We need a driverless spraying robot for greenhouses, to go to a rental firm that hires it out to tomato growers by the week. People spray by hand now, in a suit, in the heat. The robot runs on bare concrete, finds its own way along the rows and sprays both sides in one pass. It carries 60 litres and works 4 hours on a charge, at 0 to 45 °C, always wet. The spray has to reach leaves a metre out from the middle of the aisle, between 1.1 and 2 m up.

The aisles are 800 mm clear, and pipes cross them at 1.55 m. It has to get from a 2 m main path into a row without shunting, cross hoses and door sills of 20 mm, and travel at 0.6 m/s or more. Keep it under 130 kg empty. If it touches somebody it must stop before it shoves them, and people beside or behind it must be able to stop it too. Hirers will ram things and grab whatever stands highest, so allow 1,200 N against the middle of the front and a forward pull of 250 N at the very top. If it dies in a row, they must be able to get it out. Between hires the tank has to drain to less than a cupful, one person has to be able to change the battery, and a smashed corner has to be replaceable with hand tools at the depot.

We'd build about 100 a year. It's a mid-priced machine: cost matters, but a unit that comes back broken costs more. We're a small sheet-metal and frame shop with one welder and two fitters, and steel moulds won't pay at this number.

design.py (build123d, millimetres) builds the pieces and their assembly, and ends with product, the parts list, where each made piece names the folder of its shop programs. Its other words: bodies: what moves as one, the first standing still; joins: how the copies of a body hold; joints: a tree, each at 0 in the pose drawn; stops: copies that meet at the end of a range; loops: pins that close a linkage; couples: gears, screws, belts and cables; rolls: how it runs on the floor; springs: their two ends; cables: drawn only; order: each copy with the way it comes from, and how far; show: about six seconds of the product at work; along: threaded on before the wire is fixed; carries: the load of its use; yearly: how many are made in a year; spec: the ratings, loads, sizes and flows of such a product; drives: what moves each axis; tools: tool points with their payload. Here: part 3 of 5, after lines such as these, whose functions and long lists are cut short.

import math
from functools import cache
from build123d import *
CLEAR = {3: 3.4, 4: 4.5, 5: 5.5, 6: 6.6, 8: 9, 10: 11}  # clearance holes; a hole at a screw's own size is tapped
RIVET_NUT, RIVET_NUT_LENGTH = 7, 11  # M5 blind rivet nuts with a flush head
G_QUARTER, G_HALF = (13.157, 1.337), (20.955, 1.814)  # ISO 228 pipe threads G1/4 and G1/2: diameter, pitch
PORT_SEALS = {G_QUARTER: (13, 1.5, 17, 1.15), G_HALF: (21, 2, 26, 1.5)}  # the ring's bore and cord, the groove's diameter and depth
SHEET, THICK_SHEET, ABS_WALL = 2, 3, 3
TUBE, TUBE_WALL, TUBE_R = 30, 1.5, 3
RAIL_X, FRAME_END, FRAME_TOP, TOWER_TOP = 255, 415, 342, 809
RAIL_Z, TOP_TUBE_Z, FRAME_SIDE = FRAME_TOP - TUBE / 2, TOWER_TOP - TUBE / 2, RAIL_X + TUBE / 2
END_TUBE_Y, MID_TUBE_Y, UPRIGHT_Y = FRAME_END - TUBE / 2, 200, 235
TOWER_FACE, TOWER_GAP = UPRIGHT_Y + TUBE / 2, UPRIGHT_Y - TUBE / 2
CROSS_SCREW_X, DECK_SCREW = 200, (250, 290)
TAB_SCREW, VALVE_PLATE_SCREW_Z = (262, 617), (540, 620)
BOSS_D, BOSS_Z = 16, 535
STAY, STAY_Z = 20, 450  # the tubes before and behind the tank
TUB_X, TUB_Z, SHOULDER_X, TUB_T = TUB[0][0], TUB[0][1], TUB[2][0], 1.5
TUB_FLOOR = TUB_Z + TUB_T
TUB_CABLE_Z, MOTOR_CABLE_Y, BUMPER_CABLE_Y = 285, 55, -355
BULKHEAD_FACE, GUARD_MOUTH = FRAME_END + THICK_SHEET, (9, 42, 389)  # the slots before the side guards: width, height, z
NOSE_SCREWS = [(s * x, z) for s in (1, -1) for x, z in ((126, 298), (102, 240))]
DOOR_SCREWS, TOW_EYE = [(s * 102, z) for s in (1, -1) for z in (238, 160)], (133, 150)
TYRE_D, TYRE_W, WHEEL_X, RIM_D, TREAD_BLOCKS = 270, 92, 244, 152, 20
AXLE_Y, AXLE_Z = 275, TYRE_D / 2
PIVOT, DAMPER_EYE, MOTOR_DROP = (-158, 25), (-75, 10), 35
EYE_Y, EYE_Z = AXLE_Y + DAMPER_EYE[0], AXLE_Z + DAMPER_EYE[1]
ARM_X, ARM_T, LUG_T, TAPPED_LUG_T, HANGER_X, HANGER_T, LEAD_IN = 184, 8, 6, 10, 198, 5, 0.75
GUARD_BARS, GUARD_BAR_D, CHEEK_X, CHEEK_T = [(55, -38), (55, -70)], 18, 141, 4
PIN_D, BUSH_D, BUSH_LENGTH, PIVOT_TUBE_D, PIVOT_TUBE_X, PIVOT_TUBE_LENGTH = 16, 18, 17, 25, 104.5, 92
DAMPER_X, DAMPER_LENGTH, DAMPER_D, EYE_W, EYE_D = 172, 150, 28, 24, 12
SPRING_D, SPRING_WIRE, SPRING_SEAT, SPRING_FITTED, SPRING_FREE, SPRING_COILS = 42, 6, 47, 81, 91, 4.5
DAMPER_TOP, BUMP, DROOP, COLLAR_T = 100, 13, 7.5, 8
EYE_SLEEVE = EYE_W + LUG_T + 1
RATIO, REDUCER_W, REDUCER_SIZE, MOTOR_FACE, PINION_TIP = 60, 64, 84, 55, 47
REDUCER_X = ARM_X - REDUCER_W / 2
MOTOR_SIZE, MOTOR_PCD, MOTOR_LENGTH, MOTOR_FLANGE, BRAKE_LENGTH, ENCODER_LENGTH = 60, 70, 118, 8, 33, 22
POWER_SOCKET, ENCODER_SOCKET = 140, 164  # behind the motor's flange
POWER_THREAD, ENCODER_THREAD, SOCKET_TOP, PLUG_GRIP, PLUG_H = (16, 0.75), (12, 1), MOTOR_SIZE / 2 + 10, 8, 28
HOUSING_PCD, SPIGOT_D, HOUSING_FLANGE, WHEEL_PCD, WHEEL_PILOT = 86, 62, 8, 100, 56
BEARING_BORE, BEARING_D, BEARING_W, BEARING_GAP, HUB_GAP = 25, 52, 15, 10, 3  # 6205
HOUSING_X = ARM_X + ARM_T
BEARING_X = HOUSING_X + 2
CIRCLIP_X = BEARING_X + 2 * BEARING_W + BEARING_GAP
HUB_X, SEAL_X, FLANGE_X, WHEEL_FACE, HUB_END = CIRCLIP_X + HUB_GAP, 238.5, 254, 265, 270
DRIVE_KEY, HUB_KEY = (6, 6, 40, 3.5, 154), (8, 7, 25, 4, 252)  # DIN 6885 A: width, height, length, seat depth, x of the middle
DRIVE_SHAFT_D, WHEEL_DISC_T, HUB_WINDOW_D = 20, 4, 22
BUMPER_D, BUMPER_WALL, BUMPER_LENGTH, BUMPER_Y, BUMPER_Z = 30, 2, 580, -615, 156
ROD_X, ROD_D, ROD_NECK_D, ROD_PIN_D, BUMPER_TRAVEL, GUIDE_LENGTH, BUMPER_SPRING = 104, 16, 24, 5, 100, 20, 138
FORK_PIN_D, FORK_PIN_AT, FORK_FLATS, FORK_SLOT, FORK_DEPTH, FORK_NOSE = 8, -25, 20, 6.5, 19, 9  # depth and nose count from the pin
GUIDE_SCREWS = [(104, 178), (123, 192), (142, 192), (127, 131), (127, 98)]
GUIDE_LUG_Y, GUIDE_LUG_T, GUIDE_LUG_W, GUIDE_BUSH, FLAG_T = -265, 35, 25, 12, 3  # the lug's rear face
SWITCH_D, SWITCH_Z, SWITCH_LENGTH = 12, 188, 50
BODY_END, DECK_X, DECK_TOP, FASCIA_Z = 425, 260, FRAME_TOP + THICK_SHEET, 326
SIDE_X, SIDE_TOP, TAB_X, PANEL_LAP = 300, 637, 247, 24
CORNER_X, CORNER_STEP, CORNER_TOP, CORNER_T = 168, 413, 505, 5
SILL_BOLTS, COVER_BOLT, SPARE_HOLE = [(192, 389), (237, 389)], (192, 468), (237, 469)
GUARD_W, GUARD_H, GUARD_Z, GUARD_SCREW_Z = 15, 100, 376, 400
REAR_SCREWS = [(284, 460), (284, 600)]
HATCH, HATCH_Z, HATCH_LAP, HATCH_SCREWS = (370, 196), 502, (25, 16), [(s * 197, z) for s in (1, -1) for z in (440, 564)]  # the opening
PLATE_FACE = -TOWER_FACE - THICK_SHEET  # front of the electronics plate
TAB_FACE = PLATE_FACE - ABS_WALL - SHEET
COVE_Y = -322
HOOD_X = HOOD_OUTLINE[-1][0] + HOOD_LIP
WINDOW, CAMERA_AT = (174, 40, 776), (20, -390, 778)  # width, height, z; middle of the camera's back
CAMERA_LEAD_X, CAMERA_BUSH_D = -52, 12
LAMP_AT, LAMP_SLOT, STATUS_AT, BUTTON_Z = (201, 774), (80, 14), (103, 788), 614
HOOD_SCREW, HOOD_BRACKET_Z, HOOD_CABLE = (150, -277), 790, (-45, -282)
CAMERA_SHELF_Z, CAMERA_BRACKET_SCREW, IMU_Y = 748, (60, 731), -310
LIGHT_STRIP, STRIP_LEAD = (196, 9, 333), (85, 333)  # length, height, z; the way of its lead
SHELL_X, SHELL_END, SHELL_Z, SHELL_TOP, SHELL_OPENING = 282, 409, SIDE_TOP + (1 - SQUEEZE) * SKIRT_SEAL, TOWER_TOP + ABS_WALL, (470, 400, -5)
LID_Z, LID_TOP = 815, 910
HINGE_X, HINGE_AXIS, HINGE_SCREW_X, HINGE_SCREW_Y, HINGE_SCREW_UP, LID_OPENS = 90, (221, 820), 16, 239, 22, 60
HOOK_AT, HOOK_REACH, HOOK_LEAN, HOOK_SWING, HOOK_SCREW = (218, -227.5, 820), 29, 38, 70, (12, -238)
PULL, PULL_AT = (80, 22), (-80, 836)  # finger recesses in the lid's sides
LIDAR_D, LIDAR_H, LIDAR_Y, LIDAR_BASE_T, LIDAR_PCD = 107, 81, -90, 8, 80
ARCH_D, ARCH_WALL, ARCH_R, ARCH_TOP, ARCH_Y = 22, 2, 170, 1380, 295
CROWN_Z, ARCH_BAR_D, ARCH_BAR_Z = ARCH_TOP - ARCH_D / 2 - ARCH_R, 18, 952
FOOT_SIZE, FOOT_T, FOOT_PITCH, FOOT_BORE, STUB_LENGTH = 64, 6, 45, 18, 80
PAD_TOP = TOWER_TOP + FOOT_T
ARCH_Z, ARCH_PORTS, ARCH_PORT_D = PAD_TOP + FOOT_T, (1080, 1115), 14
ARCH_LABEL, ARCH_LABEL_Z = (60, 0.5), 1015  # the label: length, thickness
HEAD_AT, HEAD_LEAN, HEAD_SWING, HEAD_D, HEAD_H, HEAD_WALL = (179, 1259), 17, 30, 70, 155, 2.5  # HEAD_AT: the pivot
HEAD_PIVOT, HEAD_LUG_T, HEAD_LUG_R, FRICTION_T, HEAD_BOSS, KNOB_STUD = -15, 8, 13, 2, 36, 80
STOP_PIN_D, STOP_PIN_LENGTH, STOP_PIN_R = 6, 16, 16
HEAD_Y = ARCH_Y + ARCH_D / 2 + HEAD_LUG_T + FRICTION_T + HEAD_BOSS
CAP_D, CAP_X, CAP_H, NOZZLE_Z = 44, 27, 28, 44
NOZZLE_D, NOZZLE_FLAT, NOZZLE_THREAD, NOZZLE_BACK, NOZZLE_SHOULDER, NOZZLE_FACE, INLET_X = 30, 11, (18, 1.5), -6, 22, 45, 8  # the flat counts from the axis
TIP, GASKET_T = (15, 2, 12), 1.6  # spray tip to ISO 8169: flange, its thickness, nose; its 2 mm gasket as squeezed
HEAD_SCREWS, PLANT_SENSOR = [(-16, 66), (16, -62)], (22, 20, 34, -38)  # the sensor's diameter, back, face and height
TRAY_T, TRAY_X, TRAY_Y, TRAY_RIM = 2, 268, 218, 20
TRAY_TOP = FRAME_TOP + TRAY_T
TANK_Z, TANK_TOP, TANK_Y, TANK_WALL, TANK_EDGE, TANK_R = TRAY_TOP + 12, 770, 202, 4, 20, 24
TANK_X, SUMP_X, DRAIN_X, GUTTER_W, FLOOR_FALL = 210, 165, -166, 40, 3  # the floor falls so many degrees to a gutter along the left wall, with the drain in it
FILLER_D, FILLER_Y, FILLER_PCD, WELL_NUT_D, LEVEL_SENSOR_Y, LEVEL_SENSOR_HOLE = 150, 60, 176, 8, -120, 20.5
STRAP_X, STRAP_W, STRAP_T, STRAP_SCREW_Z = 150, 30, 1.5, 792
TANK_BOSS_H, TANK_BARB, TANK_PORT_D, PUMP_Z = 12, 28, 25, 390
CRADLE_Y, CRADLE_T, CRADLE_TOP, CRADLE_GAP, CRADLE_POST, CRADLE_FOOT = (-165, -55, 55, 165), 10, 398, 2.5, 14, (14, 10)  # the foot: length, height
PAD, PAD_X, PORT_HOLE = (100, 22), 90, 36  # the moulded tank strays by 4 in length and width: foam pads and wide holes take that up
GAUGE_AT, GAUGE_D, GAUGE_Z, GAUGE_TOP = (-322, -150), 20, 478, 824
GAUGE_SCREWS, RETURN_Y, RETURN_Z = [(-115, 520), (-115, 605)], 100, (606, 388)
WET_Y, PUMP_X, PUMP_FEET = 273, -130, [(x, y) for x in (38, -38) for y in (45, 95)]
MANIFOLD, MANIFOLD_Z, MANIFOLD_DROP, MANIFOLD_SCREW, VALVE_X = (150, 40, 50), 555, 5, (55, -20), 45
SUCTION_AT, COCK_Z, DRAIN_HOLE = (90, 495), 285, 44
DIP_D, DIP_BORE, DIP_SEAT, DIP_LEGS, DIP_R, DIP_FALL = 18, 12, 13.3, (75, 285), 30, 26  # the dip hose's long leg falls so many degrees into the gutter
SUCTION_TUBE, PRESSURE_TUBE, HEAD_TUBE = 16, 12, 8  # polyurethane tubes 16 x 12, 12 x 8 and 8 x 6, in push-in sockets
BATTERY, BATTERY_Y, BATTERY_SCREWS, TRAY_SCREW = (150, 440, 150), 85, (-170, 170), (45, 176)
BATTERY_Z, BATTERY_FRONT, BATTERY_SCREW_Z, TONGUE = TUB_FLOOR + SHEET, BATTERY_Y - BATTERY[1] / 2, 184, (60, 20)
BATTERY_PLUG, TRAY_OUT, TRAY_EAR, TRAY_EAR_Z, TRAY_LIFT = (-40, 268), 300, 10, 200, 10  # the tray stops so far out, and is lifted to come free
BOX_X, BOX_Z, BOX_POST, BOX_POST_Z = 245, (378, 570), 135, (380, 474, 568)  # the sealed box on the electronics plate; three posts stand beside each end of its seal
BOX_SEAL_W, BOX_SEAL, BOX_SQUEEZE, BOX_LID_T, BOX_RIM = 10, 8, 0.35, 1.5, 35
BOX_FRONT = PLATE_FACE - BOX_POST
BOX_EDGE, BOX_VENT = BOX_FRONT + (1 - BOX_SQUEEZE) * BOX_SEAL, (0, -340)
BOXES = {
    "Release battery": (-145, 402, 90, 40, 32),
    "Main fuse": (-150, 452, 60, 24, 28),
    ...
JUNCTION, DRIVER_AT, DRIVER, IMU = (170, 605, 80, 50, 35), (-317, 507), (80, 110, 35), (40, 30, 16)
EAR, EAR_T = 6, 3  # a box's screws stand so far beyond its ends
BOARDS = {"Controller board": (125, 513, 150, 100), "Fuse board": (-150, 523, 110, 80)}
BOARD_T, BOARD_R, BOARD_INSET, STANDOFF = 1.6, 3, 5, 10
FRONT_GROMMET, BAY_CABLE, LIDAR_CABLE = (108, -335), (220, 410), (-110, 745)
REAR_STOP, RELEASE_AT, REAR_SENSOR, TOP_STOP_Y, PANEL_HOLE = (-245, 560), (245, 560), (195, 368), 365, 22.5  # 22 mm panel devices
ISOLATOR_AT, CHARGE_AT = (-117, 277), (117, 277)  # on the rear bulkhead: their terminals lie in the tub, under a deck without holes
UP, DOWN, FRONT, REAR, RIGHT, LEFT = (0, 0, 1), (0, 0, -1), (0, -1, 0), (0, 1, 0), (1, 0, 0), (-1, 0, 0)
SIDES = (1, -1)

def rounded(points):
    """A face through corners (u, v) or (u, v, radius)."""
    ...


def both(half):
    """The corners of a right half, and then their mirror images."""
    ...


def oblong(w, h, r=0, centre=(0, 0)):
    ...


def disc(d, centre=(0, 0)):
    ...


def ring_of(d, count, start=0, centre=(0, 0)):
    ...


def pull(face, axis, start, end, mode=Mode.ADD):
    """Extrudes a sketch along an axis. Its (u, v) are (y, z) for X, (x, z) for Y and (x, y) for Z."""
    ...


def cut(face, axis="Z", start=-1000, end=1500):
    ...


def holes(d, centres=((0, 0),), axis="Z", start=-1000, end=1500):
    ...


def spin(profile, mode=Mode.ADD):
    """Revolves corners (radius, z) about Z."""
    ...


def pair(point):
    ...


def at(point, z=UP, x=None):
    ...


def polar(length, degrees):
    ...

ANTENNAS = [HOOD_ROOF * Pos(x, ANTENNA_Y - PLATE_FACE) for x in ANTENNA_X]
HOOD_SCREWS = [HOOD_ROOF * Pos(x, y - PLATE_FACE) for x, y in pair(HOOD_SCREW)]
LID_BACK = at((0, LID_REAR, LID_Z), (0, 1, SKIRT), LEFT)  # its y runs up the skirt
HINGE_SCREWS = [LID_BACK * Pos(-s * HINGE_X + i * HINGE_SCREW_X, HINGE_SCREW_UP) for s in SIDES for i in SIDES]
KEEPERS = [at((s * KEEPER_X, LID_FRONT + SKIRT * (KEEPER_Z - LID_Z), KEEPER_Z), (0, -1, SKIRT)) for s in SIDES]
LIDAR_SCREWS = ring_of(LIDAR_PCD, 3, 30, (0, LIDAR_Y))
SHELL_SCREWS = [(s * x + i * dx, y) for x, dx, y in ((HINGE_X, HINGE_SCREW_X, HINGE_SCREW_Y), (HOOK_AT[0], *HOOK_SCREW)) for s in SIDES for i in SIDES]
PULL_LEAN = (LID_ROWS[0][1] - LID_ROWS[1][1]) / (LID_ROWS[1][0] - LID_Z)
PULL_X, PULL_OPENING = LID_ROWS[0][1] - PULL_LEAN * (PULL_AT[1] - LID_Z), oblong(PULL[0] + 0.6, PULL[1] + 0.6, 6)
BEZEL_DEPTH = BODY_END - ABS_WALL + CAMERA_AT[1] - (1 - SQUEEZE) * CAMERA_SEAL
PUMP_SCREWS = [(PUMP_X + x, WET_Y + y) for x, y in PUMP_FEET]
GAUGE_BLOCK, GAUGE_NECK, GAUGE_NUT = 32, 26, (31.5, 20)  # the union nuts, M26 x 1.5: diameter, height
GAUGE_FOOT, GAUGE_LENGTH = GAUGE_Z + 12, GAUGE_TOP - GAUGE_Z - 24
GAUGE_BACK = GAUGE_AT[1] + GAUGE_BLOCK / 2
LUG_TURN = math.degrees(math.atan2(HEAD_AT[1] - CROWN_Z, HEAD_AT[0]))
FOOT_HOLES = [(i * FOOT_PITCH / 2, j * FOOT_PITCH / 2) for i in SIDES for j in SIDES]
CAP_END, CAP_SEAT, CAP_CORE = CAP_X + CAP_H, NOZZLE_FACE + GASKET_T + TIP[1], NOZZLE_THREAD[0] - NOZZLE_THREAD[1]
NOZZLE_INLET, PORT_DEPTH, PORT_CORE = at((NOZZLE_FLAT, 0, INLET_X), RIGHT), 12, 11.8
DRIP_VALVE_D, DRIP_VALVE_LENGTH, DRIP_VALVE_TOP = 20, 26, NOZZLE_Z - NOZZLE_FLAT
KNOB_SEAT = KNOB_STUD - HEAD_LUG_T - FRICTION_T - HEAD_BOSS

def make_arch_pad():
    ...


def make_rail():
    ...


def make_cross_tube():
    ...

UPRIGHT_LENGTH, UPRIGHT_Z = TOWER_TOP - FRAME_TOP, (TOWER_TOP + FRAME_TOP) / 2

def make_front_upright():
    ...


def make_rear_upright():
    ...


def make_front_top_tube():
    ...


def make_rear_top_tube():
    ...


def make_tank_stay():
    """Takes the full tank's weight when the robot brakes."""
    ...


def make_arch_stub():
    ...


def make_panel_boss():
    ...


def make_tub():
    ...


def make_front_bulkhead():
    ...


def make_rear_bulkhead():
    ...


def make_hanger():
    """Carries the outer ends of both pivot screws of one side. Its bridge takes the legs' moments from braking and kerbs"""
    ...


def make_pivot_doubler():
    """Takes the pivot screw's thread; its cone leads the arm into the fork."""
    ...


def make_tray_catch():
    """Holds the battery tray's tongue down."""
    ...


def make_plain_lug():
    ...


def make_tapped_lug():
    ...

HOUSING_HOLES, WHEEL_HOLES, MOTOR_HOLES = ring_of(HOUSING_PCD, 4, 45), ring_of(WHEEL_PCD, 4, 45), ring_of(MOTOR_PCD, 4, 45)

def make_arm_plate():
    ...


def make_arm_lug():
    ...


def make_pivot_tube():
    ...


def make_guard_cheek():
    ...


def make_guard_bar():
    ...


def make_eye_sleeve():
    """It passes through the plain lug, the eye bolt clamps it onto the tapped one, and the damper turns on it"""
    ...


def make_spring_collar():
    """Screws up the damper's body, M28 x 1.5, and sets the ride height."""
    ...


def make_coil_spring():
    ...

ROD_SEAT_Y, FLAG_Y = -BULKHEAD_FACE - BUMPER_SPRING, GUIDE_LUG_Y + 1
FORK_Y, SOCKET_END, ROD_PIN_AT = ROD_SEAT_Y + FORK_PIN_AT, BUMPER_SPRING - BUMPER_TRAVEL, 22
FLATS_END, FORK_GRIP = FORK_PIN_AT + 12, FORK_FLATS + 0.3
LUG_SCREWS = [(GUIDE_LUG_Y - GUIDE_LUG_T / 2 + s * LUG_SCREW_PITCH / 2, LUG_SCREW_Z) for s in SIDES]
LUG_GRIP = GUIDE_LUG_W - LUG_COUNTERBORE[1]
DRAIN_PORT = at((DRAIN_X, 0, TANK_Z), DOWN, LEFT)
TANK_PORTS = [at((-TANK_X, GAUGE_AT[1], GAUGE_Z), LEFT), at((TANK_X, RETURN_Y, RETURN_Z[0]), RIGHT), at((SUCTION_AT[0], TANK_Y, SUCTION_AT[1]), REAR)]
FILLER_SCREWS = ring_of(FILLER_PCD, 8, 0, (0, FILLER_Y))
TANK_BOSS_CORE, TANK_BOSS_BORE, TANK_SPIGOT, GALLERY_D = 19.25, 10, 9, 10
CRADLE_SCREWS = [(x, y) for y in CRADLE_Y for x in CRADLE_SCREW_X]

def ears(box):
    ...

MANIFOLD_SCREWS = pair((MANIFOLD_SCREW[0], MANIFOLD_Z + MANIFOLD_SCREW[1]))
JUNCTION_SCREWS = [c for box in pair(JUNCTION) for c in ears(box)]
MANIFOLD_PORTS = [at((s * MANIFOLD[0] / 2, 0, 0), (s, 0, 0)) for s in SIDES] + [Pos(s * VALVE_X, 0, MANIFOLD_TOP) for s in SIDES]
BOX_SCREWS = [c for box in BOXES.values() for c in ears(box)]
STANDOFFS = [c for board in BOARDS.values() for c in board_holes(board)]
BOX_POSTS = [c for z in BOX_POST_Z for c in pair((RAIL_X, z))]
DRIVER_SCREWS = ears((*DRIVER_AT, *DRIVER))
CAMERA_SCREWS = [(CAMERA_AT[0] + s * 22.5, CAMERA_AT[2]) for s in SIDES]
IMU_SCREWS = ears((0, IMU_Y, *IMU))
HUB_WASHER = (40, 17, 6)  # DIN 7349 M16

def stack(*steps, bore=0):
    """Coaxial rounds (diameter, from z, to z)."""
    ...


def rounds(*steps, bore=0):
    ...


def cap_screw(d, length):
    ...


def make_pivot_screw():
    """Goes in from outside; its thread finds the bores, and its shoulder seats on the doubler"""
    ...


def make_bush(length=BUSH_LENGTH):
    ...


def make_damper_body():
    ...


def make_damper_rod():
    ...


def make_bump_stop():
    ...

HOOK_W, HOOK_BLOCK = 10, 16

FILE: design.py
def make_hook_base(side):
    """About the hook's pivot, with a foot for two screws and a pin that ends the hook's swing."""
    floor, middle = SHELL_TOP - HOOK_AT[2], HOOK_SCREW[1] - HOOK_AT[1]
    x, z = polar(14, 90 + HOOK_LEAN - HOOK_SWING - math.degrees(math.asin((HOOK_W / 2 + 2) / 14)))
    with BuildPart() as p:
        pull(oblong(36, 14, 1, (0, middle + 1.5)), "Z", floor, floor + 3)
        pull(rounded(both([(18, floor), (18, floor + HOOK_BLOCK + 2, 4)])), "Y", -3, -1.2)
        pull([disc(5), disc(4, (side * x, z))], "Y", -2, 1.2)
        pull(disc(9), "Y", 1.2, 2.5)
        holes(CLEAR[5], pair((HOOK_SCREW[0], middle)), end=floor + 3)
    return p.part


def make_hook():
    """Along its own x. Its slot opens sideways, and the outer flank is a ramp that draws the lid down by 3 mm."""
    with BuildPart() as p:
        pull([oblong(HOOK_REACH + 5, HOOK_W, 4.9, (HOOK_REACH / 2 - 2.5, 0)), oblong(19, 18, 6, (HOOK_REACH + 1, 1))], "Z", -1, 1)
        holes(5)
        cut([disc(7.2, (HOOK_REACH, 0)), rounded([(HOOK_REACH + 3.6, 0), (HOOK_REACH + 6.6, 11), (HOOK_REACH - 7.5, 11), (HOOK_REACH - 3.6, 0)])])
    return p.part


def make_keeper():
    return rounds((5, -11, 0), (11, 0, 2), (7, 2, 10), (11, 10, 11.5))


def make_arch_label():
    """Bent round the front or back of an arch's leg, which runs along its y"""
    length, t = ARCH_LABEL
    with BuildPart() as p:
        pull(disc(ARCH_D + 2 * t), "Y", -length / 2, length / 2)
        holes(ARCH_D, axis="Y")
        cut(oblong(2 * ARCH_D, 2 * ARCH_D, 0, (0, 4 - ARCH_D)), "Y")
    return p.part


def make_star_knob():
    with BuildPart() as p:
        stack((8, -KNOB_STUD, 0), (18, 0, 10), (36, 10, 22))
        holes(12, ring_of(42, 5), start=10)
    return p.part


def make_spray_tip():
    """From its flange's back"""
    flange, t, nose = TIP
    with BuildPart() as p:
        stack((flange, 0, t), (nose, t, t + CAP_END - CAP_SEAT), bore=1.6)
        holes(8, end=t + 3)
    return p.part


def make_plant_sensor():
    d, back, face, z = PLANT_SENSOR
    return rounds((d + 3, back, back + 3), (d, back + 3, face))

def make_filler_ring():
    """With its strainer basket"""
    with BuildPart() as p:
        spin([(0, -120), (62, -120), (FILLER_D / 2 - 1, 0), (FILLER_PCD / 2 + 7, 0), (FILLER_PCD / 2 + 7, 4), (FILLER_D / 2 + 2, 4), (FILLER_D / 2 + 2, 22), (FILLER_D / 2 - 3, 22), (FILLER_D / 2 - 3, 0), (60.2, -118), (0, -118)])
        holes(4.5, [(x, y - FILLER_Y) for x, y in FILLER_SCREWS])
        cut([oblong(80, 1.5, 0, (0, 8 * k)) for k in range(-4, 5)], end=-110)
    return p.part


def make_filler_gasket():
    with BuildPart() as p:
        stack((FILLER_PCD + 14, 0, GASKET_T + 0.4), bore=FILLER_D)
        holes(4.5, [(x, y - FILLER_Y) for x, y in FILLER_SCREWS])
    return p.part


def make_filler_cap():
    with BuildPart() as p:
        stack((FILLER_D + 12, 10, 26))
        holes(FILLER_D + 4, end=22)
        pull(oblong(110, 14, 6), "Z", 26, 40)
        holes(3, [(0, 25)])  # vent
    return p.part


def make_level_sensor():
    return rounds((20, -12, 0), (30, 0, 6), (22, 6, 18))


def seal_groove(thread):
    """Round a fitting's stem, in the shoulder that stands on z = 0."""
    groove, depth = PORT_SEALS[thread][2:]
    spin([(thread[0] / 2, 0), (groove / 2, 0), (groove / 2, depth), (thread[0] / 2, depth)], Mode.SUBTRACT)


def make_port_seal(thread):
    bore, cord = PORT_SEALS[thread][:2]
    with BuildPart() as p:
        Torus((bore + cord) / 2, cord / 2)
    return p.part


def elbow(reach, block):
    """A G1/2 stem with a union nut on a tank boss's face, out to a block. The union lets it point any way once its seal is tight."""
    stack((G_HALF[0], -11, 0), (28, 0, 12), (23, 0, reach))
    seal_groove(G_HALF)
    pull(oblong(block, block, 3), "Z", reach - block / 2, reach + block / 2)
    holes(10, end=reach + 5)


CHECK_LENGTH = 46
GAUGE_REACH, RETURN_REACH = -GAUGE_AT[0] - TANK_X - TANK_BOSS_H, SIDE_X + 16 - TANK_X - TANK_BOSS_H - CHECK_LENGTH


def make_check_valve():
    """Lets the return into the tank and nothing out, so that a lost hose can't siphon it"""
    with BuildPart() as p:
        stack((G_HALF[0], -11, 0), (28, 0, CHECK_LENGTH), bore=10)
        seal_groove(G_HALF)
        holes(G_HALF[0], start=CHECK_LENGTH - PORT_DEPTH)
    return p.part


def make_level_elbow():
    """Its x points up."""
    with BuildPart() as p:
        elbow(GAUGE_REACH, GAUGE_BLOCK)
        pull(disc(GAUGE_NECK, (0, GAUGE_REACH)), "X", 5, GAUGE_BLOCK)
        holes(GAUGE_D + 0.1, [(0, GAUGE_REACH)], "X", start=GAUGE_FOOT - GAUGE_Z)
        holes(10, [(0, GAUGE_REACH)], "X", start=0)
    return p.part


def make_level_vent():
    with BuildPart() as p:
        pull(oblong(GAUGE_BLOCK, GAUGE_BLOCK, 3), "Z", -12, 18)
        stack((GAUGE_NECK, 4 - GAUGE_BLOCK, -12))
        holes(GAUGE_D + 0.1, end=-12)
        holes(2, [(0, -5)])
        holes(5, [(0, 0)], "Y", start=GAUGE_BLOCK / 2 - 10)
    return p.part


def make_gauge_nut():
    """A fluted union nut. It stands on its fitting's block, round the neck that the tube is cemented into."""
    d, high = GAUGE_NUT
    with BuildPart() as p:
        stack((d, 0, high), bore=GAUGE_D + 0.4)
        holes(GAUGE_NECK, end=GAUGE_BLOCK / 2)
        holes(4, ring_of(d + 3, 10))
    return p.part


HOSE_OUT, HOSE_D, BULKHEAD_REACH, TAIL = 35, 19, 11, 36  # the return hose leaves its elbows so many degrees off plumb


def tail_at(reach):
    """A barb points along its elbow's x, and a little outward."""
    return at((0, 0, reach), (polar(1, HOSE_OUT)[0], 0, polar(1, HOSE_OUT)[1]), REAR)


def hose_tail(reach):
    add(tail_at(reach) * Solid.make_cylinder(6.5, TAIL))
    add(tail_at(reach) * Solid.make_cylinder(4, TAIL), mode=Mode.SUBTRACT)


def make_dip_hose():
    """A moulded elbow, stretched over the suction boss's barb. It lies in the gutter without being bent"""
    short, long = DIP_LEGS
    with BuildPart() as p:
        with BuildLine(Plane.XZ) as path:
            FilletPolyline((0, 0), (0, short), (long, short), radius=DIP_R)
        with BuildSketch():
            Circle(DIP_D / 2)
            Circle(DIP_BORE / 2, mode=Mode.SUBTRACT)
        sweep(path=path.line)
        holes(DIP_SEAT, start=0, end=TANK_BARB - TANK_SPIGOT)  # the bore as the barb stretches it
    return p.part


def make_hose_clip():
    with BuildPart() as p:
        pull([disc(HOSE_D + 1), oblong(5, 6, 1, (HOSE_D / 2 + 1.5, 0))], "Z", 0, 7)
        holes(HOSE_D - 0.4)
    return p.part


def make_return_elbow():
    with BuildPart() as p:
        elbow(RETURN_REACH, 22)
        hose_tail(RETURN_REACH)
    return p.part


def make_bulkhead_elbow():
    with BuildPart() as p:
        stack((16, -GUARD_W - 24, 0))
        holes(PRESSURE_TUBE, end=-GUARD_W - 10)
        pull(oblong(22, 22, 3), "Z", 0, 22)
        holes(8, end=14)
        hose_tail(BULKHEAD_REACH)
    return p.part


STRAINER_REACH, COCK_REACH = WET_Y - TANK_Y - TANK_BOSS_H, TANK_Z - TANK_BOSS_H - COCK_Z


def make_strainer():
    """Its x points up. The bowl hangs down with its own length free below, and the shut-off's knob faces the hatch"""
    with BuildPart() as p:
        elbow(STRAINER_REACH, 40)
        stack((24, STRAINER_REACH + 20, STRAINER_REACH + 34))
        pull(disc(38, (0, STRAINER_REACH)), "X", -80, -20)
        pull(disc(SUCTION_TUBE + 8, (0, STRAINER_REACH)), "Y", -42, 0)
        holes(SUCTION_TUBE, [(0, STRAINER_REACH)], "Y", end=-26)
        holes(9, [(0, STRAINER_REACH)], "Y", end=0)
    return p.part


SOCKET = 16  # a push-in socket's length


def inline(d, length, tube=None):
    """A G1/4 male end and a body, which ends in a push-in socket for a tube or in a G1/4 port."""
    stack((G_QUARTER[0], -10, 0), (d, 0, length), bore=6)
    seal_groove(G_QUARTER)
    if tube:
        stack((tube + 7, length, length + SOCKET))
    holes(tube or G_QUARTER[0], start=length - (0 if tube else PORT_DEPTH))


def make_drip_valve():
    with BuildPart() as p:
        inline(DRIP_VALVE_D, DRIP_VALVE_LENGTH, HEAD_TUBE)
    return p.part


COCK_TAIL = at((5, 0, COCK_REACH), RIGHT)


def make_drain_cock():
    """It hangs under the tank. Its x points out between the left wheels, and its lever lies underneath"""
    with BuildPart() as p:
        elbow(COCK_REACH, 30)
        stack((8, COCK_REACH + 15, COCK_REACH + 23))
        pull(oblong(10, 46, 4, (0, 16)), "Z", COCK_REACH + 23, COCK_REACH + 27)
        add(COCK_TAIL * Solid.make_cylinder(6.5, TAIL))
        holes(9, [(0, COCK_REACH)], "X", start=0)
    return p.part


METER_LENGTH, RELIEF_LENGTH, BYPASS_DROP, SOLENOID_LENGTH = 50, 36, 28, 34


def make_flow_meter():
    with BuildPart() as p:
        inline(30, METER_LENGTH)
        pull(disc(12, (0, 25)), "X", 10, 24)
    return p.part


def make_relief_valve():
    """What the heads don't take leaves by the socket in its side"""
    middle = [(0, RELIEF_LENGTH / 2)]
    with BuildPart() as p:
        inline(26, RELIEF_LENGTH, PRESSURE_TUBE)
        pull(disc(20, *middle), "X", 8, 45)
        pull(disc(PRESSURE_TUBE + 7, *middle), "Y", 8, BYPASS_DROP)
        holes(PRESSURE_TUBE, middle, "Y", start=BYPASS_DROP - SOCKET)
        holes(5, middle, "Y", start=0)
    return p.part


def make_solenoid_valve():
    with BuildPart() as p:
        inline(30, SOLENOID_LENGTH, HEAD_TUBE)
        pull(oblong(26, 28, 4, (0, 18)), "X", 10, 50)
    return p.part


def make_pressure_sensor():
    with BuildPart() as p:
        stack((G_QUARTER[0], -10, 0), (22, 0, 45), (12, 45, 57))
        seal_groove(G_QUARTER)
    return p.part


def make_pump():
    """About the middle of its ports, which lie along x; it stands on four rubber feet"""
    floor = DECK_TOP - PUMP_Z
    with BuildPart() as p:
        pull(oblong(66, 66, 14), "Y", -18, 26)
        pull(disc(58), "Y", 26, 135)
        pull(disc(SUCTION_TUBE + 8), "X", 0, 52)
        pull(disc(PRESSURE_TUBE + 8), "X", -52, 0)
        pull(oblong(92, 70, 6, (0, 70)), "Z", floor + 6, floor + 9)
        pull(oblong(30, 60, 0, (0, 70)), "Z", floor + 9, -20)
        pull([disc(14, c) for c in PUMP_FEET], "Z", floor, floor + 6)
        holes(CLEAR[4], PUMP_FEET, end=floor + 10)
        holes(9, axis="X")
        holes(SUCTION_TUBE, axis="X", start=36)
        holes(PRESSURE_TUBE, axis="X", end=-36)
    return p.part


def make_battery():
    w, length, h = BATTERY
    with BuildPart() as p:
        pull(oblong(124, length + 80, 14), "Z", 72, 84)  # a handle at each end
        cut(oblong(100, length + 56, 4))
        pull(oblong(w, h, 6, (0, h / 2)), "Y", -length / 2, length / 2)
        pull(oblong(40, 30, 4, (BATTERY_PLUG[0], BATTERY_PLUG[1] - BATTERY_Z)), "Y", length / 2, length / 2 + 55)  # keyed plug, behind the door
        for s in SIDES:
            holes(5, [(y, BATTERY_SCREW_Z - BATTERY_Z) for y in BATTERY_SCREWS], "X", *sorted((s * (w / 2 - 10), s * w)))
    return p.part


def make_box(w, h, depth, fins=0):
    """A bought electrical unit on two ears, with a row of sockets along its upper side"""
    with BuildPart() as p:
        pull(oblong(w, h, 3), "Z", 0, depth)
        pull(oblong(w + 4 * EAR, min(h, 40), 4), "Z", 0, EAR_T)
        if fins:
            cut([oblong(3, h - 16, 0, ((k - (fins - 1) / 2) * 7, -8)) for k in range(fins)], start=depth - 6)
        cut([oblong(w / 4, 10, 1, (s * w / 4, depth / 2)) for s in SIDES], "Y", start=h / 2 - 3)
        holes(CLEAR[4], ears((0, 0, w)))
    return p.part


# ---------------------------------------------------------------- Where each copy goes

CORNERS = {"front right": (1, -1), "front left": (-1, -1), "rear right": (1, 1), "rear left": (-1, 1)}
HANDS = {"right": 1, "left": -1}
HOME = [Location()]


def flip(v, sx, sy=1):
    return (v[0] * sx, v[1] * sy, v[2])


def corners(*points, z=RIGHT, x=UP):
    """Places given for the rear right corner, and mirrored to all four."""
    return [at(flip(p, *c), flip(z, *c), flip(x, *c)) for c in CORNERS.values() for p in points]


def sides(*points, z=UP, x=None):
    return [at(flip(p, s), flip(z, s), x and flip(x, s)) for s in SIDES for p in points]


def corner_plates(x, y=AXLE_Y, z=AXLE_Z):
    """Flat pieces that stand along the robot, with their own x toward its end and their y up."""
    return [at((sx * x, sy * y, z), (sy, 0, 0), (0, sy, 0)) for sx, sy in CORNERS.values()]


def on_axle(x, offsets=((0, 0),), z=RIGHT):
    return corners(*[(x, AXLE_Y + u, AXLE_Z + v) for u, v in offsets], z=z)


def facing(way, level, points):
    """Places on a face that looks along an axis, from the (u, v) of its sketch."""
    k = [abs(w) for w in way].index(1)
    return [at((*p[:k], level, *p[k:]), way) for p in points]


def within(places, *offsets):
    return [place * offset for place in places for offset in offsets]


def behind(places, wall):
    return within(places, Pos(0, 0, -wall) * Rot(180, 0, 0))


def on_plate(box, out=0):
    return [at((box[0], PLATE_FACE - out, box[1]), FRONT)]


MOTORS = corners((REDUCER_X, AXLE_Y - MOTOR_FACE, AXLE_Z - MOTOR_DROP), z=REAR)
DAMPERS = corners((DAMPER_X, EYE_Y, EYE_Z), z=UP, x=RIGHT)
HEADS = [Pos(s * HEAD_AT[0], HEAD_Y, HEAD_AT[1]) * Rot(0, 0, 90 - 90 * s) * Rot(0, -HEAD_LEAN, 0) * Pos(-HEAD_PIVOT, 0, 0) for s in SIDES]
NOZZLES = within(HEADS, Pos(0, 0, NOZZLE_Z) * Rot(0, 90, 0))
HEAD_LUGS = [at((s * HEAD_AT[0], ARCH_Y + (ARCH_D + HEAD_LUG_T) / 2, HEAD_AT[1]), (0, -s, 0), (s, 0, 0)) * Rot(0, 0, LUG_TURN) for s in SIDES]
HEAD_BACKS = [Rot(-90 * s, 0, 0) for s in SIDES]  # turns z to the robot's rear, in each head
MANIFOLD_AT = Pos(0, WET_Y, MANIFOLD_Z)
CAMERA = at(CAMERA_AT, FRONT)
LAMPS = facing(FRONT, -BODY_END, pair(LAMP_AT))
START = facing(FRONT, COVE_Y, [(0, BUTTON_Z)])
STOPS = facing(REAR, BODY_END, [REAR_STOP]) + [Pos(0, TOP_STOP_Y, SHELL_TOP)]
RELEASE, REAR_SENSORS = facing(REAR, BODY_END, [RELEASE_AT]), facing(REAR, BODY_END, pair(REAR_SENSOR))
ISOLATOR, CHARGE = facing(REAR, BULKHEAD_FACE, [ISOLATOR_AT]), facing(REAR, BULKHEAD_FACE, [CHARGE_AT])
BULKHEAD_ELBOW, DRAIN_COCK = [at((FRAME_SIDE + GUARD_W, RETURN_Y, RETURN_Z[1]), RIGHT, UP)], [DRAIN_PORT * Pos(0, 0, TANK_BOSS_H)]
RETURN_ELBOW = [at((TANK_X + TANK_BOSS_H + CHECK_LENGTH, RETURN_Y, RETURN_Z[0]), RIGHT, DOWN)]
HOSE_TAILS = [BULKHEAD_ELBOW[0] * tail_at(BULKHEAD_REACH), RETURN_ELBOW[0] * tail_at(RETURN_REACH), DRAIN_COCK[0] * COCK_TAIL]
FILLER_Z = TANK_TOP + GASKET_T
CORNER_BOLTS = [c for bolt in (*SILL_BOLTS, COVER_BOLT) for c in pair(bolt)]
SIDE_REAR_SCREWS = [c for screw in REAR_SCREWS for c in pair(screw)]
ARCH_FEET = pair((ARCH_R, ARCH_Y))

PLACES = {
    # Frame
    "Rail": sides((RAIL_X, 0, RAIL_Z), x=RIGHT),
    "Cross tube": [Pos(0, y, RAIL_Z) for y in (-END_TUBE_Y, -MID_TUBE_Y, MID_TUBE_Y, END_TUBE_Y)],
    "Front upright": sides((RAIL_X, -UPRIGHT_Y, UPRIGHT_Z), x=RIGHT),
    "Rear upright": sides((RAIL_X, UPRIGHT_Y, UPRIGHT_Z), x=RIGHT),
    "Front top tube": [Pos(0, -UPRIGHT_Y, TOP_TUBE_Z)],
    "Rear top tube": [Pos(0, UPRIGHT_Y, TOP_TUBE_Z)],
    "Tank stay": [Pos(0, s * (TOWER_GAP + STAY / 2), STAY_Z) for s in (-1, 1)],
    "Arch stub": [Pos(x, TOWER_FACE + STUB_LENGTH / 2, TOP_TUBE_Z) for x, y in ARCH_FEET],
    "Arch pad": facing(UP, TOWER_TOP, ARCH_FEET),
    "Panel boss": corners((FRAME_SIDE, UPRIGHT_Y, BOSS_Z)),
    "Front bulkhead": [Pos(0, -FRAME_END - THICK_SHEET / 2)],
    "Rear bulkhead": [Pos(0, FRAME_END + THICK_SHEET / 2)],
    "Hanger": [Pos(s * (HANGER_X + HANGER_T / 2), 0) for s in SIDES],
    "Pivot doubler": on_axle(TUB_X, [PIVOT]),
    "Plain lug": corner_plates(DAMPER_X + (EYE_W + LUG_T) / 2, EYE_Y, EYE_Z + DAMPER_LENGTH),
    "Tapped lug": corner_plates(DAMPER_X - (EYE_W + TAPPED_LUG_T) / 2, EYE_Y, EYE_Z + DAMPER_LENGTH),
    "Tray catch": facing(FRONT, BATTERY_FRONT - 4, [(0, TUB_FLOOR)]),
    # Swing arms and dampers
    "Arm plate": corner_plates(ARM_X + ARM_T / 2),
    "Arm lug": corner_plates(DAMPER_X - (EYE_W + LUG_T) / 2),
    "Pivot tube": on_axle(PIVOT_TUBE_X, [PIVOT]),
    "Guard cheek": corner_plates(CHEEK_X + CHEEK_T / 2),
    "Guard bar": on_axle(CHEEK_X + CHEEK_T, GUARD_BARS),
    "Inner bush": on_axle(PIVOT_TUBE_X, [PIVOT], LEFT),
    "Outer bush": on_axle(PIVOT_TUBE_X + PIVOT_TUBE_LENGTH, [PIVOT]),
    "Pivot screw, thread lock": on_axle(HANGER_X + HANGER_T, [PIVOT]),
    "Damper body": DAMPERS, "Damper rod": DAMPERS, "Bump stop": DAMPERS,
    "Spring collar": within(DAMPERS, Pos(0, 0, SPRING_SEAT - COLLAR_T)),
    "Coil spring": within(DAMPERS, Pos(0, 0, SPRING_SEAT)),
    "Eye sleeve": corners((ARM_X - EYE_SLEEVE, EYE_Y, EYE_Z), (DAMPER_X - EYE_W / 2, EYE_Y, EYE_Z + DAMPER_LENGTH)),
    "Lower eye bolt, thread lock": on_axle(ARM_X - EYE_SLEEVE, [DAMPER_EYE], LEFT),
    "Upper eye bolt, thread lock": corners((DAMPER_X - EYE_W / 2 + EYE_SLEEVE, EYE_Y, EYE_Z + DAMPER_LENGTH)),
    # Drives, hubs and wheels
    "Reducer case": corner_plates(REDUCER_X), "Reducer gear": corner_plates(REDUCER_X), "Reducer pinion": MOTORS,
    "Motor stator": MOTORS, "Motor rotor": MOTORS, "Motor brake": MOTORS, "Motor encoder": MOTORS,
    "Power plug": within(MOTORS, at((SOCKET_TOP, 0, -POWER_SOCKET), RIGHT)), "Encoder plug": within(MOTORS, at((SOCKET_TOP, 0, -ENCODER_SOCKET), RIGHT)),
    "Motor screw, thread lock": behind(within(MOTORS, *[Pos(u, v) for u, v in MOTOR_HOLES]), MOTOR_FLANGE),
    "Bearing housing": on_axle(HOUSING_X),
    "Housing screw, thread lock": on_axle(HOUSING_X + HOUSING_FLANGE, HOUSING_HOLES),
    **{ring_name: corners(*[(BEARING_X + k * (BEARING_W + BEARING_GAP), AXLE_Y, AXLE_Z) for k in range(2)]) for ring_name in ("Bearing inner ring", "Bearing outer ring")},
    "Inner spacer": on_axle(BEARING_X + BEARING_W), "Outer spacer": on_axle(BEARING_X + BEARING_W),
    "Circlip": on_axle(CIRCLIP_X), "Hub spacer": on_axle(CIRCLIP_X), "Shaft seal": on_axle(SEAL_X),
    "Axle": on_axle(BEARING_X),
    "Drive key": on_axle(DRIVE_KEY[4], [(0, DRIVE_SHAFT_D / 2 - DRIVE_KEY[3])]),
    "Hub key": on_axle(HUB_KEY[4], [(0, BEARING_BORE / 2 - HUB_KEY[3])]),
    "Hub": on_axle(HUB_X), "Hub washer": on_axle(HUB_END), "Hub locknut": on_axle(HUB_END + HUB_WASHER[2]),
    "Wheel bolt, thread lock": on_axle(WHEEL_FACE + WHEEL_DISC_T, WHEEL_HOLES),
    "Rim": on_axle(WHEEL_X), "Tyre": corners((WHEEL_X, AXLE_Y, AXLE_Z), x=DOWN),
    # Bumper
    "Bumper": [Pos(0, BUMPER_Y, BUMPER_Z)],
    "Bumper plug": sides((BUMPER_LENGTH / 2, BUMPER_Y, BUMPER_Z), z=RIGHT),
    "Bumper eye": [Pos(-ROD_X, FORK_Y, BUMPER_Z)], "Bumper slot": [Pos(ROD_X, FORK_Y, BUMPER_Z)],
    "Fork pin": facing(UP, BUMPER_Z + FORK_FLATS / 2, pair((ROD_X, FORK_Y))), "Fork clip": facing(DOWN, BUMPER_Z + FORK_FLATS / 2 - FORK_GRIP, pair((ROD_X, FORK_Y))),
    **dict.fromkeys(("Bumper socket", "Bumper rod", "Bumper spring"), facing(REAR, ROD_SEAT_Y, pair((ROD_X, BUMPER_Z)))),
    "Bumper pin": facing(UP, BUMPER_Z - ROD_NECK_D / 2, pair((ROD_X, ROD_SEAT_Y + ROD_PIN_AT))),
    "Bumper flag": sides((ROD_X, FLAG_Y, BUMPER_Z), z=REAR, x=UP),
    "Bumper locknut": facing(REAR, FLAG_Y + FLAG_T, pair((ROD_X, BUMPER_Z))),
    "Bumper guide": [at((0, GUIDE_LENGTH / 2 - FRAME_END, 0), (0, -s, 0), (s, 0, 0)) for s in SIDES],
    "Guide lug": [at((0, GUIDE_LUG_Y - GUIDE_LUG_T / 2, 0), (0, -s, 0), (s, 0, 0)) for s in SIDES],
    "Guide lug screw, thread lock": sides(*[(TUB_X + LUG_GRIP, *c) for c in LUG_SCREWS], z=RIGHT),
    "Guide bush": facing(REAR, GUIDE_LUG_Y, pair((ROD_X, BUMPER_Z))),
    "Guide screw, thread lock": facing(FRONT, -BULKHEAD_FACE, [c for screw in GUIDE_SCREWS for c in pair(screw)]),
    "Bumper switch": facing(FRONT, GUIDE_LUG_Y, pair((ROD_X, SWITCH_Z))), "Switch nut": sides((ROD_X, GUIDE_LUG_Y - GUIDE_LUG_T, SWITCH_Z), z=FRONT, x=UP),
    # Decks, battery and electronics
    "Deck screw, thread lock": facing(UP, DECK_TOP, [*(c for s in (-1, 1) for c in pair((DECK_SCREW[0], s * DECK_SCREW[1]))), *pair((CROSS_SCREW_X, END_TUBE_Y))]),
    "Tank cradle": [Pos(0, y) for y in CRADLE_Y],
    "Cradle screw, nylon patch": facing(UP, TRAY_TOP + CRADLE_FOOT[1], CRADLE_SCREWS), "Cradle nut": facing(DOWN, FRAME_TOP, CRADLE_SCREWS),
    "Drip tray screw, thread lock": facing(UP, TRAY_TOP, [c for s in SIDES for c in pair((CROSS_SCREW_X, s * MID_TUBE_Y))]),
    "Tub grommet": corners((SHOULDER_X, MOTOR_CABLE_Y, TUB_CABLE_Z)) + sides((SHOULDER_X, BUMPER_CABLE_Y, TUB_CABLE_Z), z=RIGHT),
    "Deck grommet": facing(UP, DECK_TOP, pair(FRONT_GROMMET)),
    "Lead bush": facing(FRONT, TUBE - FRAME_END, [STRIP_LEAD]),
    "Lidar bush": [Pos(0, LIDAR_Y, LID_TOP - ABS_WALL - SHEET)],
    "Arch bush": facing(UP, TOWER_TOP - TUBE, ARCH_FEET),
    "Right floor entry": [Pos(*FRONT_GROMMET, BOX_Z[0] + SHEET)], "Left floor entry": [at(flip((*FRONT_GROMMET, BOX_Z[0] + SHEET), -1), UP, LEFT)],
    "Roof entry": [Pos(*HOOD_CABLE, BOX_Z[1])], "Back entry": facing(FRONT, PLATE_FACE, [BAY_CABLE]), "Lidar entry": facing(FRONT, PLATE_FACE, [LIDAR_CABLE]),
    "Box vent": facing(DOWN, BOX_Z[0], [BOX_VENT]), "Box vent nut": facing(UP, BOX_Z[0] + SHEET, [BOX_VENT]),
    "Box post, thread lock": facing(FRONT, PLATE_FACE, BOX_POSTS), "Box screw, nylon patch": facing(FRONT, BOX_FRONT - BOX_LID_T, BOX_POSTS),
    "Battery": [Pos(0, BATTERY_Y, BATTERY_Z)],
    "Battery screw, thread lock": sides(*[(BATTERY[0] / 2 + SHEET, BATTERY_Y + y, BATTERY_SCREW_Z) for y in BATTERY_SCREWS], z=RIGHT),
    "Tray nut": facing(FRONT, BULKHEAD_FACE - SHEET, pair(TRAY_SCREW)),
    "Door screw, thread lock": facing(REAR, BULKHEAD_FACE + SHEET, DOOR_SCREWS), "Tray screw, thread lock": facing(REAR, BULKHEAD_FACE + SHEET, pair(TRAY_SCREW)),
    "Nose stud": facing(REAR, -BULKHEAD_FACE - SHEET, NOSE_SCREWS), "Nose locknut": facing(REAR, -FRAME_END, NOSE_SCREWS),
    "Light strip": facing(FRONT, -BODY_END, [(0, LIGHT_STRIP[2])]),
    "Motor driver": [at((s * (BOX_X - SHEET), *DRIVER_AT), (-s, 0, 0), (0, s, 0)) for s in SIDES],
    "Driver screw, thread lock": sides(*[(BOX_X - SHEET - EAR_T, *c) for c in DRIVER_SCREWS], z=LEFT), "Driver nut": sides(*[(BOX_X, *c) for c in DRIVER_SCREWS], z=RIGHT),
    "Deck nut": facing(DOWN, FRAME_TOP, PUMP_SCREWS),
    **{name: on_plate(box) for name, box in BOXES.items()},
    **{name: on_plate(board, STANDOFF - THICK_SHEET) for name, board in BOARDS.items()},
    "Unit screw, thread lock": facing(FRONT, PLATE_FACE - EAR_T, BOX_SCREWS), "Unit nut": facing(REAR, -TOWER_FACE, BOX_SCREWS + pair(CAMERA_BRACKET_SCREW)),
    "Standoff": facing(FRONT, -TOWER_FACE, STANDOFFS),
    "Board screw, thread lock": facing(FRONT, -TOWER_FACE - STANDOFF - BOARD_T, STANDOFFS),
    "Hood bracket": [Pos(x, 0) for x, y in pair(HOOD_SCREW)],
    "Hood bracket nut": behind(HOOD_SCREWS, ABS_WALL + SHEET),
    "Hood bracket screw, thread lock": facing(FRONT, PLATE_FACE - SHEET, pair((HOOD_SCREW[0], HOOD_BRACKET_Z))),
    "Camera bracket screw, thread lock": facing(FRONT, PLATE_FACE - SHEET, pair(CAMERA_BRACKET_SCREW)),
    "Depth camera": [CAMERA], "Camera glass": [CAMERA], "Camera plug": [CAMERA],
    "Camera bush": facing(FRONT, CAMERA_AT[1], [(CAMERA_LEAD_X, CAMERA_AT[2])]),
    "Camera screw, thread lock": facing(REAR, CAMERA_AT[1] + SHEET, CAMERA_SCREWS),
    "Inertial unit": [Pos(0, IMU_Y, CAMERA_SHELF_Z + SHEET)],
    "Inertial unit screw, thread lock": facing(UP, CAMERA_SHELF_Z + SHEET + EAR_T, IMU_SCREWS), "Inertial unit nut": facing(DOWN, CAMERA_SHELF_Z, IMU_SCREWS),
    # Tank and plumbing
    "Tank boss": TANK_PORTS, "Drain boss": [DRAIN_PORT],
    "Dip hose": [at((SUCTION_AT[0], TANK_Y - TANK_SPIGOT, SUCTION_AT[1]), FRONT, LEFT) * Rot(0, 0, DIP_FALL)],
    "Tank pad": corners((PAD_X, TOWER_GAP, STAY_Z), z=FRONT, x=RIGHT),
    "Filler gasket": [Pos(0, FILLER_Y, TANK_TOP)], "Filler ring": [Pos(0, FILLER_Y, FILLER_Z)], "Filler cap": [Pos(0, FILLER_Y, FILLER_Z)],
    "Well nut": facing(UP, TANK_TOP, FILLER_SCREWS),
    "Filler screw": facing(UP, FILLER_Z + 4, FILLER_SCREWS),
    "Sensor gasket": [Pos(0, LEVEL_SENSOR_Y, TANK_TOP)], "Level sensor": [Pos(0, LEVEL_SENSOR_Y, FILLER_Z)], "Level sensor nut": facing(DOWN, TANK_TOP - TANK_WALL, [(0, LEVEL_SENSOR_Y)]),
    "Tank strap": [Pos(s * STRAP_X, 0) for s in SIDES],
    "Strap screw, thread lock": corners((STRAP_X, TOWER_GAP - STRAP_T, STRAP_SCREW_Z), z=FRONT),
    "Strainer": [at((SUCTION_AT[0], TANK_Y + TANK_BOSS_H, SUCTION_AT[1]), REAR, UP)],
    "Drain cock": DRAIN_COCK,
    "Pump": [Pos(PUMP_X, WET_Y, PUMP_Z)],
    "Pump screw, thread lock": facing(UP, DECK_TOP + 9, PUMP_SCREWS),
    "Valve plate screw, thread lock": facing(REAR, TOWER_FACE + THICK_SHEET, [c for z in VALVE_PLATE_SCREW_Z for c in pair((TAB_SCREW[0], z))]),
    "Manifold": [MANIFOLD_AT],
    "Manifold screw, thread lock": facing(REAR, WET_Y + MANIFOLD[1] / 2, MANIFOLD_SCREWS), "Manifold nut": facing(FRONT, TOWER_FACE, MANIFOLD_SCREWS),
    "Pressure sensor": [MANIFOLD_AT * MANIFOLD_PORTS[0]], "Flow meter": [MANIFOLD_AT * MANIFOLD_PORTS[1]], "Relief valve": [MANIFOLD_AT * MANIFOLD_PORTS[1] * Pos(0, 0, METER_LENGTH)],
    "Solenoid valve": [MANIFOLD_AT * port * Rot(0, 0, 90) for port in MANIFOLD_PORTS[2:]],
    "Junction box": [at((x, TOWER_FACE + THICK_SHEET, z), REAR, LEFT) for x, z in pair(JUNCTION[:2])],
    "Junction screw, thread lock": facing(REAR, TOWER_FACE + THICK_SHEET + EAR_T, JUNCTION_SCREWS), "Junction nut": facing(FRONT, TOWER_FACE, JUNCTION_SCREWS),
    "Level elbow": [at((-TANK_X - TANK_BOSS_H, GAUGE_AT[1], GAUGE_Z), LEFT, UP)],
    "Level tube": [Pos(*GAUGE_AT, GAUGE_FOOT)], "Level vent": [Pos(*GAUGE_AT, GAUGE_TOP)],

    "Lower gauge nut": facing(UP, GAUGE_Z + GAUGE_BLOCK / 2, [GAUGE_AT]), "Upper gauge nut": facing(DOWN, GAUGE_TOP - 12, [GAUGE_AT]),
    "Level bracket screw, thread lock": facing(LEFT, -SIDE_X - SHEET, GAUGE_SCREWS) + facing(REAR, GAUGE_BACK + SHEET, [(GAUGE_AT[0], GAUGE_TOP)]),
    "Level bracket nut": facing(RIGHT, SHEET - SIDE_X, GAUGE_SCREWS),
    "Check valve": [at((TANK_X + TANK_BOSS_H, RETURN_Y, RETURN_Z[0]), RIGHT)], "Return elbow": RETURN_ELBOW,
    "Hose clip": [place * Pos(0, 0, TAIL - 12) for place in HOSE_TAILS],
    "Bulkhead elbow": BULKHEAD_ELBOW, "Bulkhead nut": behind(BULKHEAD_ELBOW, GUARD_W),
    # Covers and what they carry
    "Right guard": [Pos(FRAME_SIDE + GUARD_W / 2, 0, GUARD_Z)], "Left guard": [Pos(-FRAME_SIDE - GUARD_W / 2, 0, GUARD_Z)],
    "Guard screw, thread lock": corners((FRAME_SIDE + TUBE_WALL, UPRIGHT_Y, GUARD_SCREW_Z)),
    "Side panel screw, thread lock": corners((SIDE_X, UPRIGHT_Y, BOSS_Z)),
    "Rear panel nut": facing(FRONT, BODY_END - 2 * SHEET, SIDE_REAR_SCREWS),
    "Rear panel screw, thread lock": facing(REAR, BODY_END, SIDE_REAR_SCREWS),
    "Hatch nut": facing(FRONT, BODY_END - SHEET, HATCH_SCREWS), "Hatch screw, nylon patch": facing(REAR, BODY_END + SHEET, HATCH_SCREWS),
    "Stop button": STOPS, "Brake release switch": RELEASE, "Rear sensor": REAR_SENSORS, "Isolator": ISOLATOR, "Charge socket": CHARGE, "Start button": START,
    "Panel nut": behind(STOPS[:1] + RELEASE + REAR_SENSORS, SHEET) + behind(ISOLATOR + CHARGE, THICK_SHEET) + behind(STOPS[1:] + START, ABS_WALL),
    "Sill screw, thread lock": facing(UP, DECK_TOP + SHEET, pair((CROSS_SCREW_X, -END_TUBE_Y))),
    "Corner plate": [at((0, -BODY_END - CORNER_T / 2, 0), (0, -s, 0), (s, 0, 0)) for s in SIDES],
    "Corner bolt, thread lock": facing(FRONT, -BODY_END - CORNER_T, CORNER_BOLTS),
    "Corner nut": facing(REAR, SHEET - BODY_END, CORNER_BOLTS),
    "Tab screw, nylon patch": facing(FRONT, TAB_FACE, pair(TAB_SCREW)),
    "Hood screw, nylon patch": HOOD_SCREWS,
    "Camera bezel": facing(REAR, ABS_WALL - BODY_END, [(0, WINDOW[2])]), "Camera seal": facing(REAR, ABS_WALL + BEZEL_DEPTH - BODY_END, [(0, WINDOW[2])]),
    "Lamp body": LAMPS, "Lamp lens": LAMPS,
    "Status lamp": facing(FRONT, -BODY_END, [STATUS_AT]),
    "Antenna": ANTENNAS, "Antenna nut": behind(ANTENNAS, ABS_WALL),
    "Edge trim": [at((s * HOOD_X, PLATE_FACE - ABS_WALL / 2, SIDE_TOP + 27 - 26 * s), (0, 0, s), (s, 0, 0)) for s in SIDES],
    # Lid
    "Hinge base": [Pos(s * HINGE_X, 0) for s in SIDES], "Hinge leaf": [Pos(s * HINGE_X, 0) for s in SIDES],
    "Hinge base screw, nylon patch": facing(UP, SHELL_TOP + 2.5, SHELL_SCREWS[:4]),
    "Hinge leaf screw": within(HINGE_SCREWS, Pos(0, 0, 2.5)),
    "Hinge backing": [LID_BACK * Pos(0, HINGE_SCREW_UP, -ABS_WALL - THICK_SHEET)],
    "Lid locknut": behind(HINGE_SCREWS, ABS_WALL + THICK_SHEET) + behind(KEEPERS, ABS_WALL),
    "Keeper": KEEPERS,
    "Lid pull": sides((PULL_X, *PULL_AT), z=(1, 0, PULL_LEAN), x=REAR),
    "Right hook base": [Pos(HOOK_AT)], "Left hook base": [Pos(flip(HOOK_AT, -1))],
    "Hook": [at(flip(HOOK_AT, s), (0, -s, 0), (s, 0, 0)) * Rot(0, 0, 90 + HOOK_LEAN) for s in SIDES],
    "Hook base screw, nylon patch": facing(UP, SHELL_TOP + 3, SHELL_SCREWS[4:]),
    "Lidar base": [Pos(0, LIDAR_Y, LID_TOP)], "Lidar backing": [Pos(0, LIDAR_Y, LID_TOP - ABS_WALL - SHEET)],
    "Lidar": [Pos(0, LIDAR_Y, LID_TOP + LIDAR_BASE_T)], "Lidar window": [Pos(0, LIDAR_Y, LID_TOP + LIDAR_BASE_T)],
    "Lidar screw, nylon patch": facing(DOWN, LID_TOP - ABS_WALL - SHEET, LIDAR_SCREWS),
    # Arch and heads
    "Arch": [Pos(0, ARCH_Y, ARCH_Z)], "Arch bar": [Pos(0, ARCH_Y, ARCH_BAR_Z)],
    "Arch foot": facing(UP, PAD_TOP, ARCH_FEET),
    "Arch screw, thread lock": facing(UP, ARCH_Z, [(x + u, y + v) for x, y in ARCH_FEET for u, v in FOOT_HOLES]),
    "Port bush": facing(FRONT, ARCH_Y + ARCH_D / 2, [c for z in ARCH_PORTS for c in pair((ARCH_R, z))]),
    "Arch label": [place for way in (FRONT, REAR) for place in facing(way, ARCH_Y, pair((ARCH_R, ARCH_LABEL_Z)))],
    "Head lug": HEAD_LUGS,
    "Stop pin": [at((lug * Pos(-STOP_PIN_R, 0, s * HEAD_LUG_T / 2)).position, REAR) for lug, s in zip(HEAD_LUGS, SIDES)],
    "Friction washer": facing(FRONT, HEAD_Y - HEAD_BOSS, pair(HEAD_AT)),
    "Star knob": facing(REAR, HEAD_Y + KNOB_SEAT, pair(HEAD_AT)),
    "Right head front": HEADS[:1], "Right head rear": HEADS[:1], "Left head front": HEADS[1:], "Left head rear": HEADS[1:],
    "Head insert": [head * Pos(x, 0, z) * back for head, back in zip(HEADS, HEAD_BACKS) for x, z in HEAD_SCREWS],
    "Head screw, nylon patch": [head * Pos(x, 0, z) * back * Pos(0, 0, 8) for head, back in zip(HEADS, HEAD_BACKS) for x, z in HEAD_SCREWS],
    "Nozzle body": NOZZLES, "Nozzle cap": NOZZLES,
    "Tip gasket": within(NOZZLES, Pos(0, 0, NOZZLE_FACE)), "Spray tip": within(NOZZLES, Pos(0, 0, NOZZLE_FACE + GASKET_T)),
    "Anti-drip valve": within(NOZZLES, NOZZLE_INLET),
    "Plant sensor": within(HEADS, at((0, 0, PLANT_SENSOR[3]), RIGHT)),
}

# A rivet nut sits in the frame under each of these screws, below so much sheet
GRIPS = {"Deck screw, thread lock": THICK_SHEET, "Sill screw, thread lock": THICK_SHEET + SHEET, "Drip tray screw, thread lock": TRAY_T, "Tab screw, nylon patch": -TOWER_FACE - TAB_FACE, "Valve plate screw, thread lock": THICK_SHEET,
         "Guard screw, thread lock": TUBE_WALL, "Hood bracket screw, thread lock": THICK_SHEET + SHEET, "Strap screw, thread lock": STRAP_T, "Hinge base screw, nylon patch": ABS_WALL + 2.5, "Hook base screw, nylon patch": ABS_WALL + 3, "Door screw, thread lock": SHEET,
         "Box post, thread lock": THICK_SHEET, "Guide lug screw, thread lock": LUG_GRIP}
PLACES["Rivet nut"] = [place for screw, grip in GRIPS.items() for place in within(PLACES[screw], Pos(0, 0, -grip))]

# Each of these fittings carries an O-ring round its stem
SEALED = {"Small port seal": (G_QUARTER, ("Anti-drip valve", "Solenoid valve", "Flow meter", "Relief valve", "Pressure sensor")),
          "Large port seal": (G_HALF, ("Strainer", "Drain cock", "Level elbow", "Check valve", "Return elbow"))}
PLACES |= {seal: [place * Pos(0, 0, PORT_SEALS[thread][3] / 2) for name in fittings for place in PLACES[name]] for seal, (thread, fittings) in SEALED.items()}


def placed(name, piece):
    """The copies of a piece; one that isn't listed above is drawn in its place."""
    return [place * piece for place in PLACES.get(name, HOME)]


if __name__ == "__main__":
    assembly = Compound(children=[
        *placed("Rail", make_rail()),  # Rail
        *placed("Cross tube", make_cross_tube()),  # Cross tube
        *placed("Front upright", make_front_upright()),  # Front upright
        *placed("Rear upright", make_rear_upright()),  # Rear upright
        *placed("Front top tube", make_front_top_tube()),  # Front top tube
        *placed("Rear top tube", make_rear_top_tube()),  # Rear top tube
        *placed("Tank stay", make_tank_stay()),  # Tank stay
        *placed("Arch stub", make_arch_stub()),  # Arch stub
        *placed("Arch pad", make_arch_pad()),  # Arch pad
        *placed("Panel boss", make_panel_boss()),  # Panel boss
        *placed("Tub", make_tub()),  # Tub
        *placed("Front bulkhead", make_front_bulkhead()),  # Front bulkhead
        *placed("Rear bulkhead", make_rear_bulkhead()),  # Rear bulkhead
        *placed("Hanger", make_hanger()),  # Hanger
        *placed("Pivot doubler", make_pivot_doubler()),  # Pivot doubler
        *placed("Plain lug", make_plain_lug()),  # Plain lug
        *placed("Tapped lug", make_tapped_lug()),  # Tapped lug
        *placed("Tray catch", make_tray_catch()),  # Tray catch
        *placed("Rivet nut", rounds((RIVET_NUT, -RIVET_NUT_LENGTH, 0), bore=5)),  # Rivet nut
        *placed("Arm plate", make_arm_plate()),  # Arm plate
        *placed("Arm lug", make_arm_lug()),  # Arm lug
        *placed("Pivot tube", make_pivot_tube()),  # Pivot tube
        *placed("Guard cheek", make_guard_cheek()),  # Guard cheek
        *placed("Guard bar", make_guard_bar()),  # Guard bar
        *placed("Inner bush", make_bush()),  # Inner bush
        *placed("Outer bush", make_bush()),  # Outer bush
        *placed("Pivot screw, thread lock", make_pivot_screw()),  # Pivot screw, thread lock
        *placed("Damper body", make_damper_body()),  # Damper body
        *placed("Damper rod", make_damper_rod()),  # Damper rod
        *placed("Bump stop", make_bump_stop()),  # Bump stop
        *placed("Spring collar", make_spring_collar()),  # Spring collar
        *placed("Coil spring", make_coil_spring()),  # Coil spring
        *placed("Eye sleeve", make_eye_sleeve()),  # Eye sleeve
        *placed("Lower eye bolt, thread lock", cap_screw(8, 40)),  # Lower eye bolt, thread lock
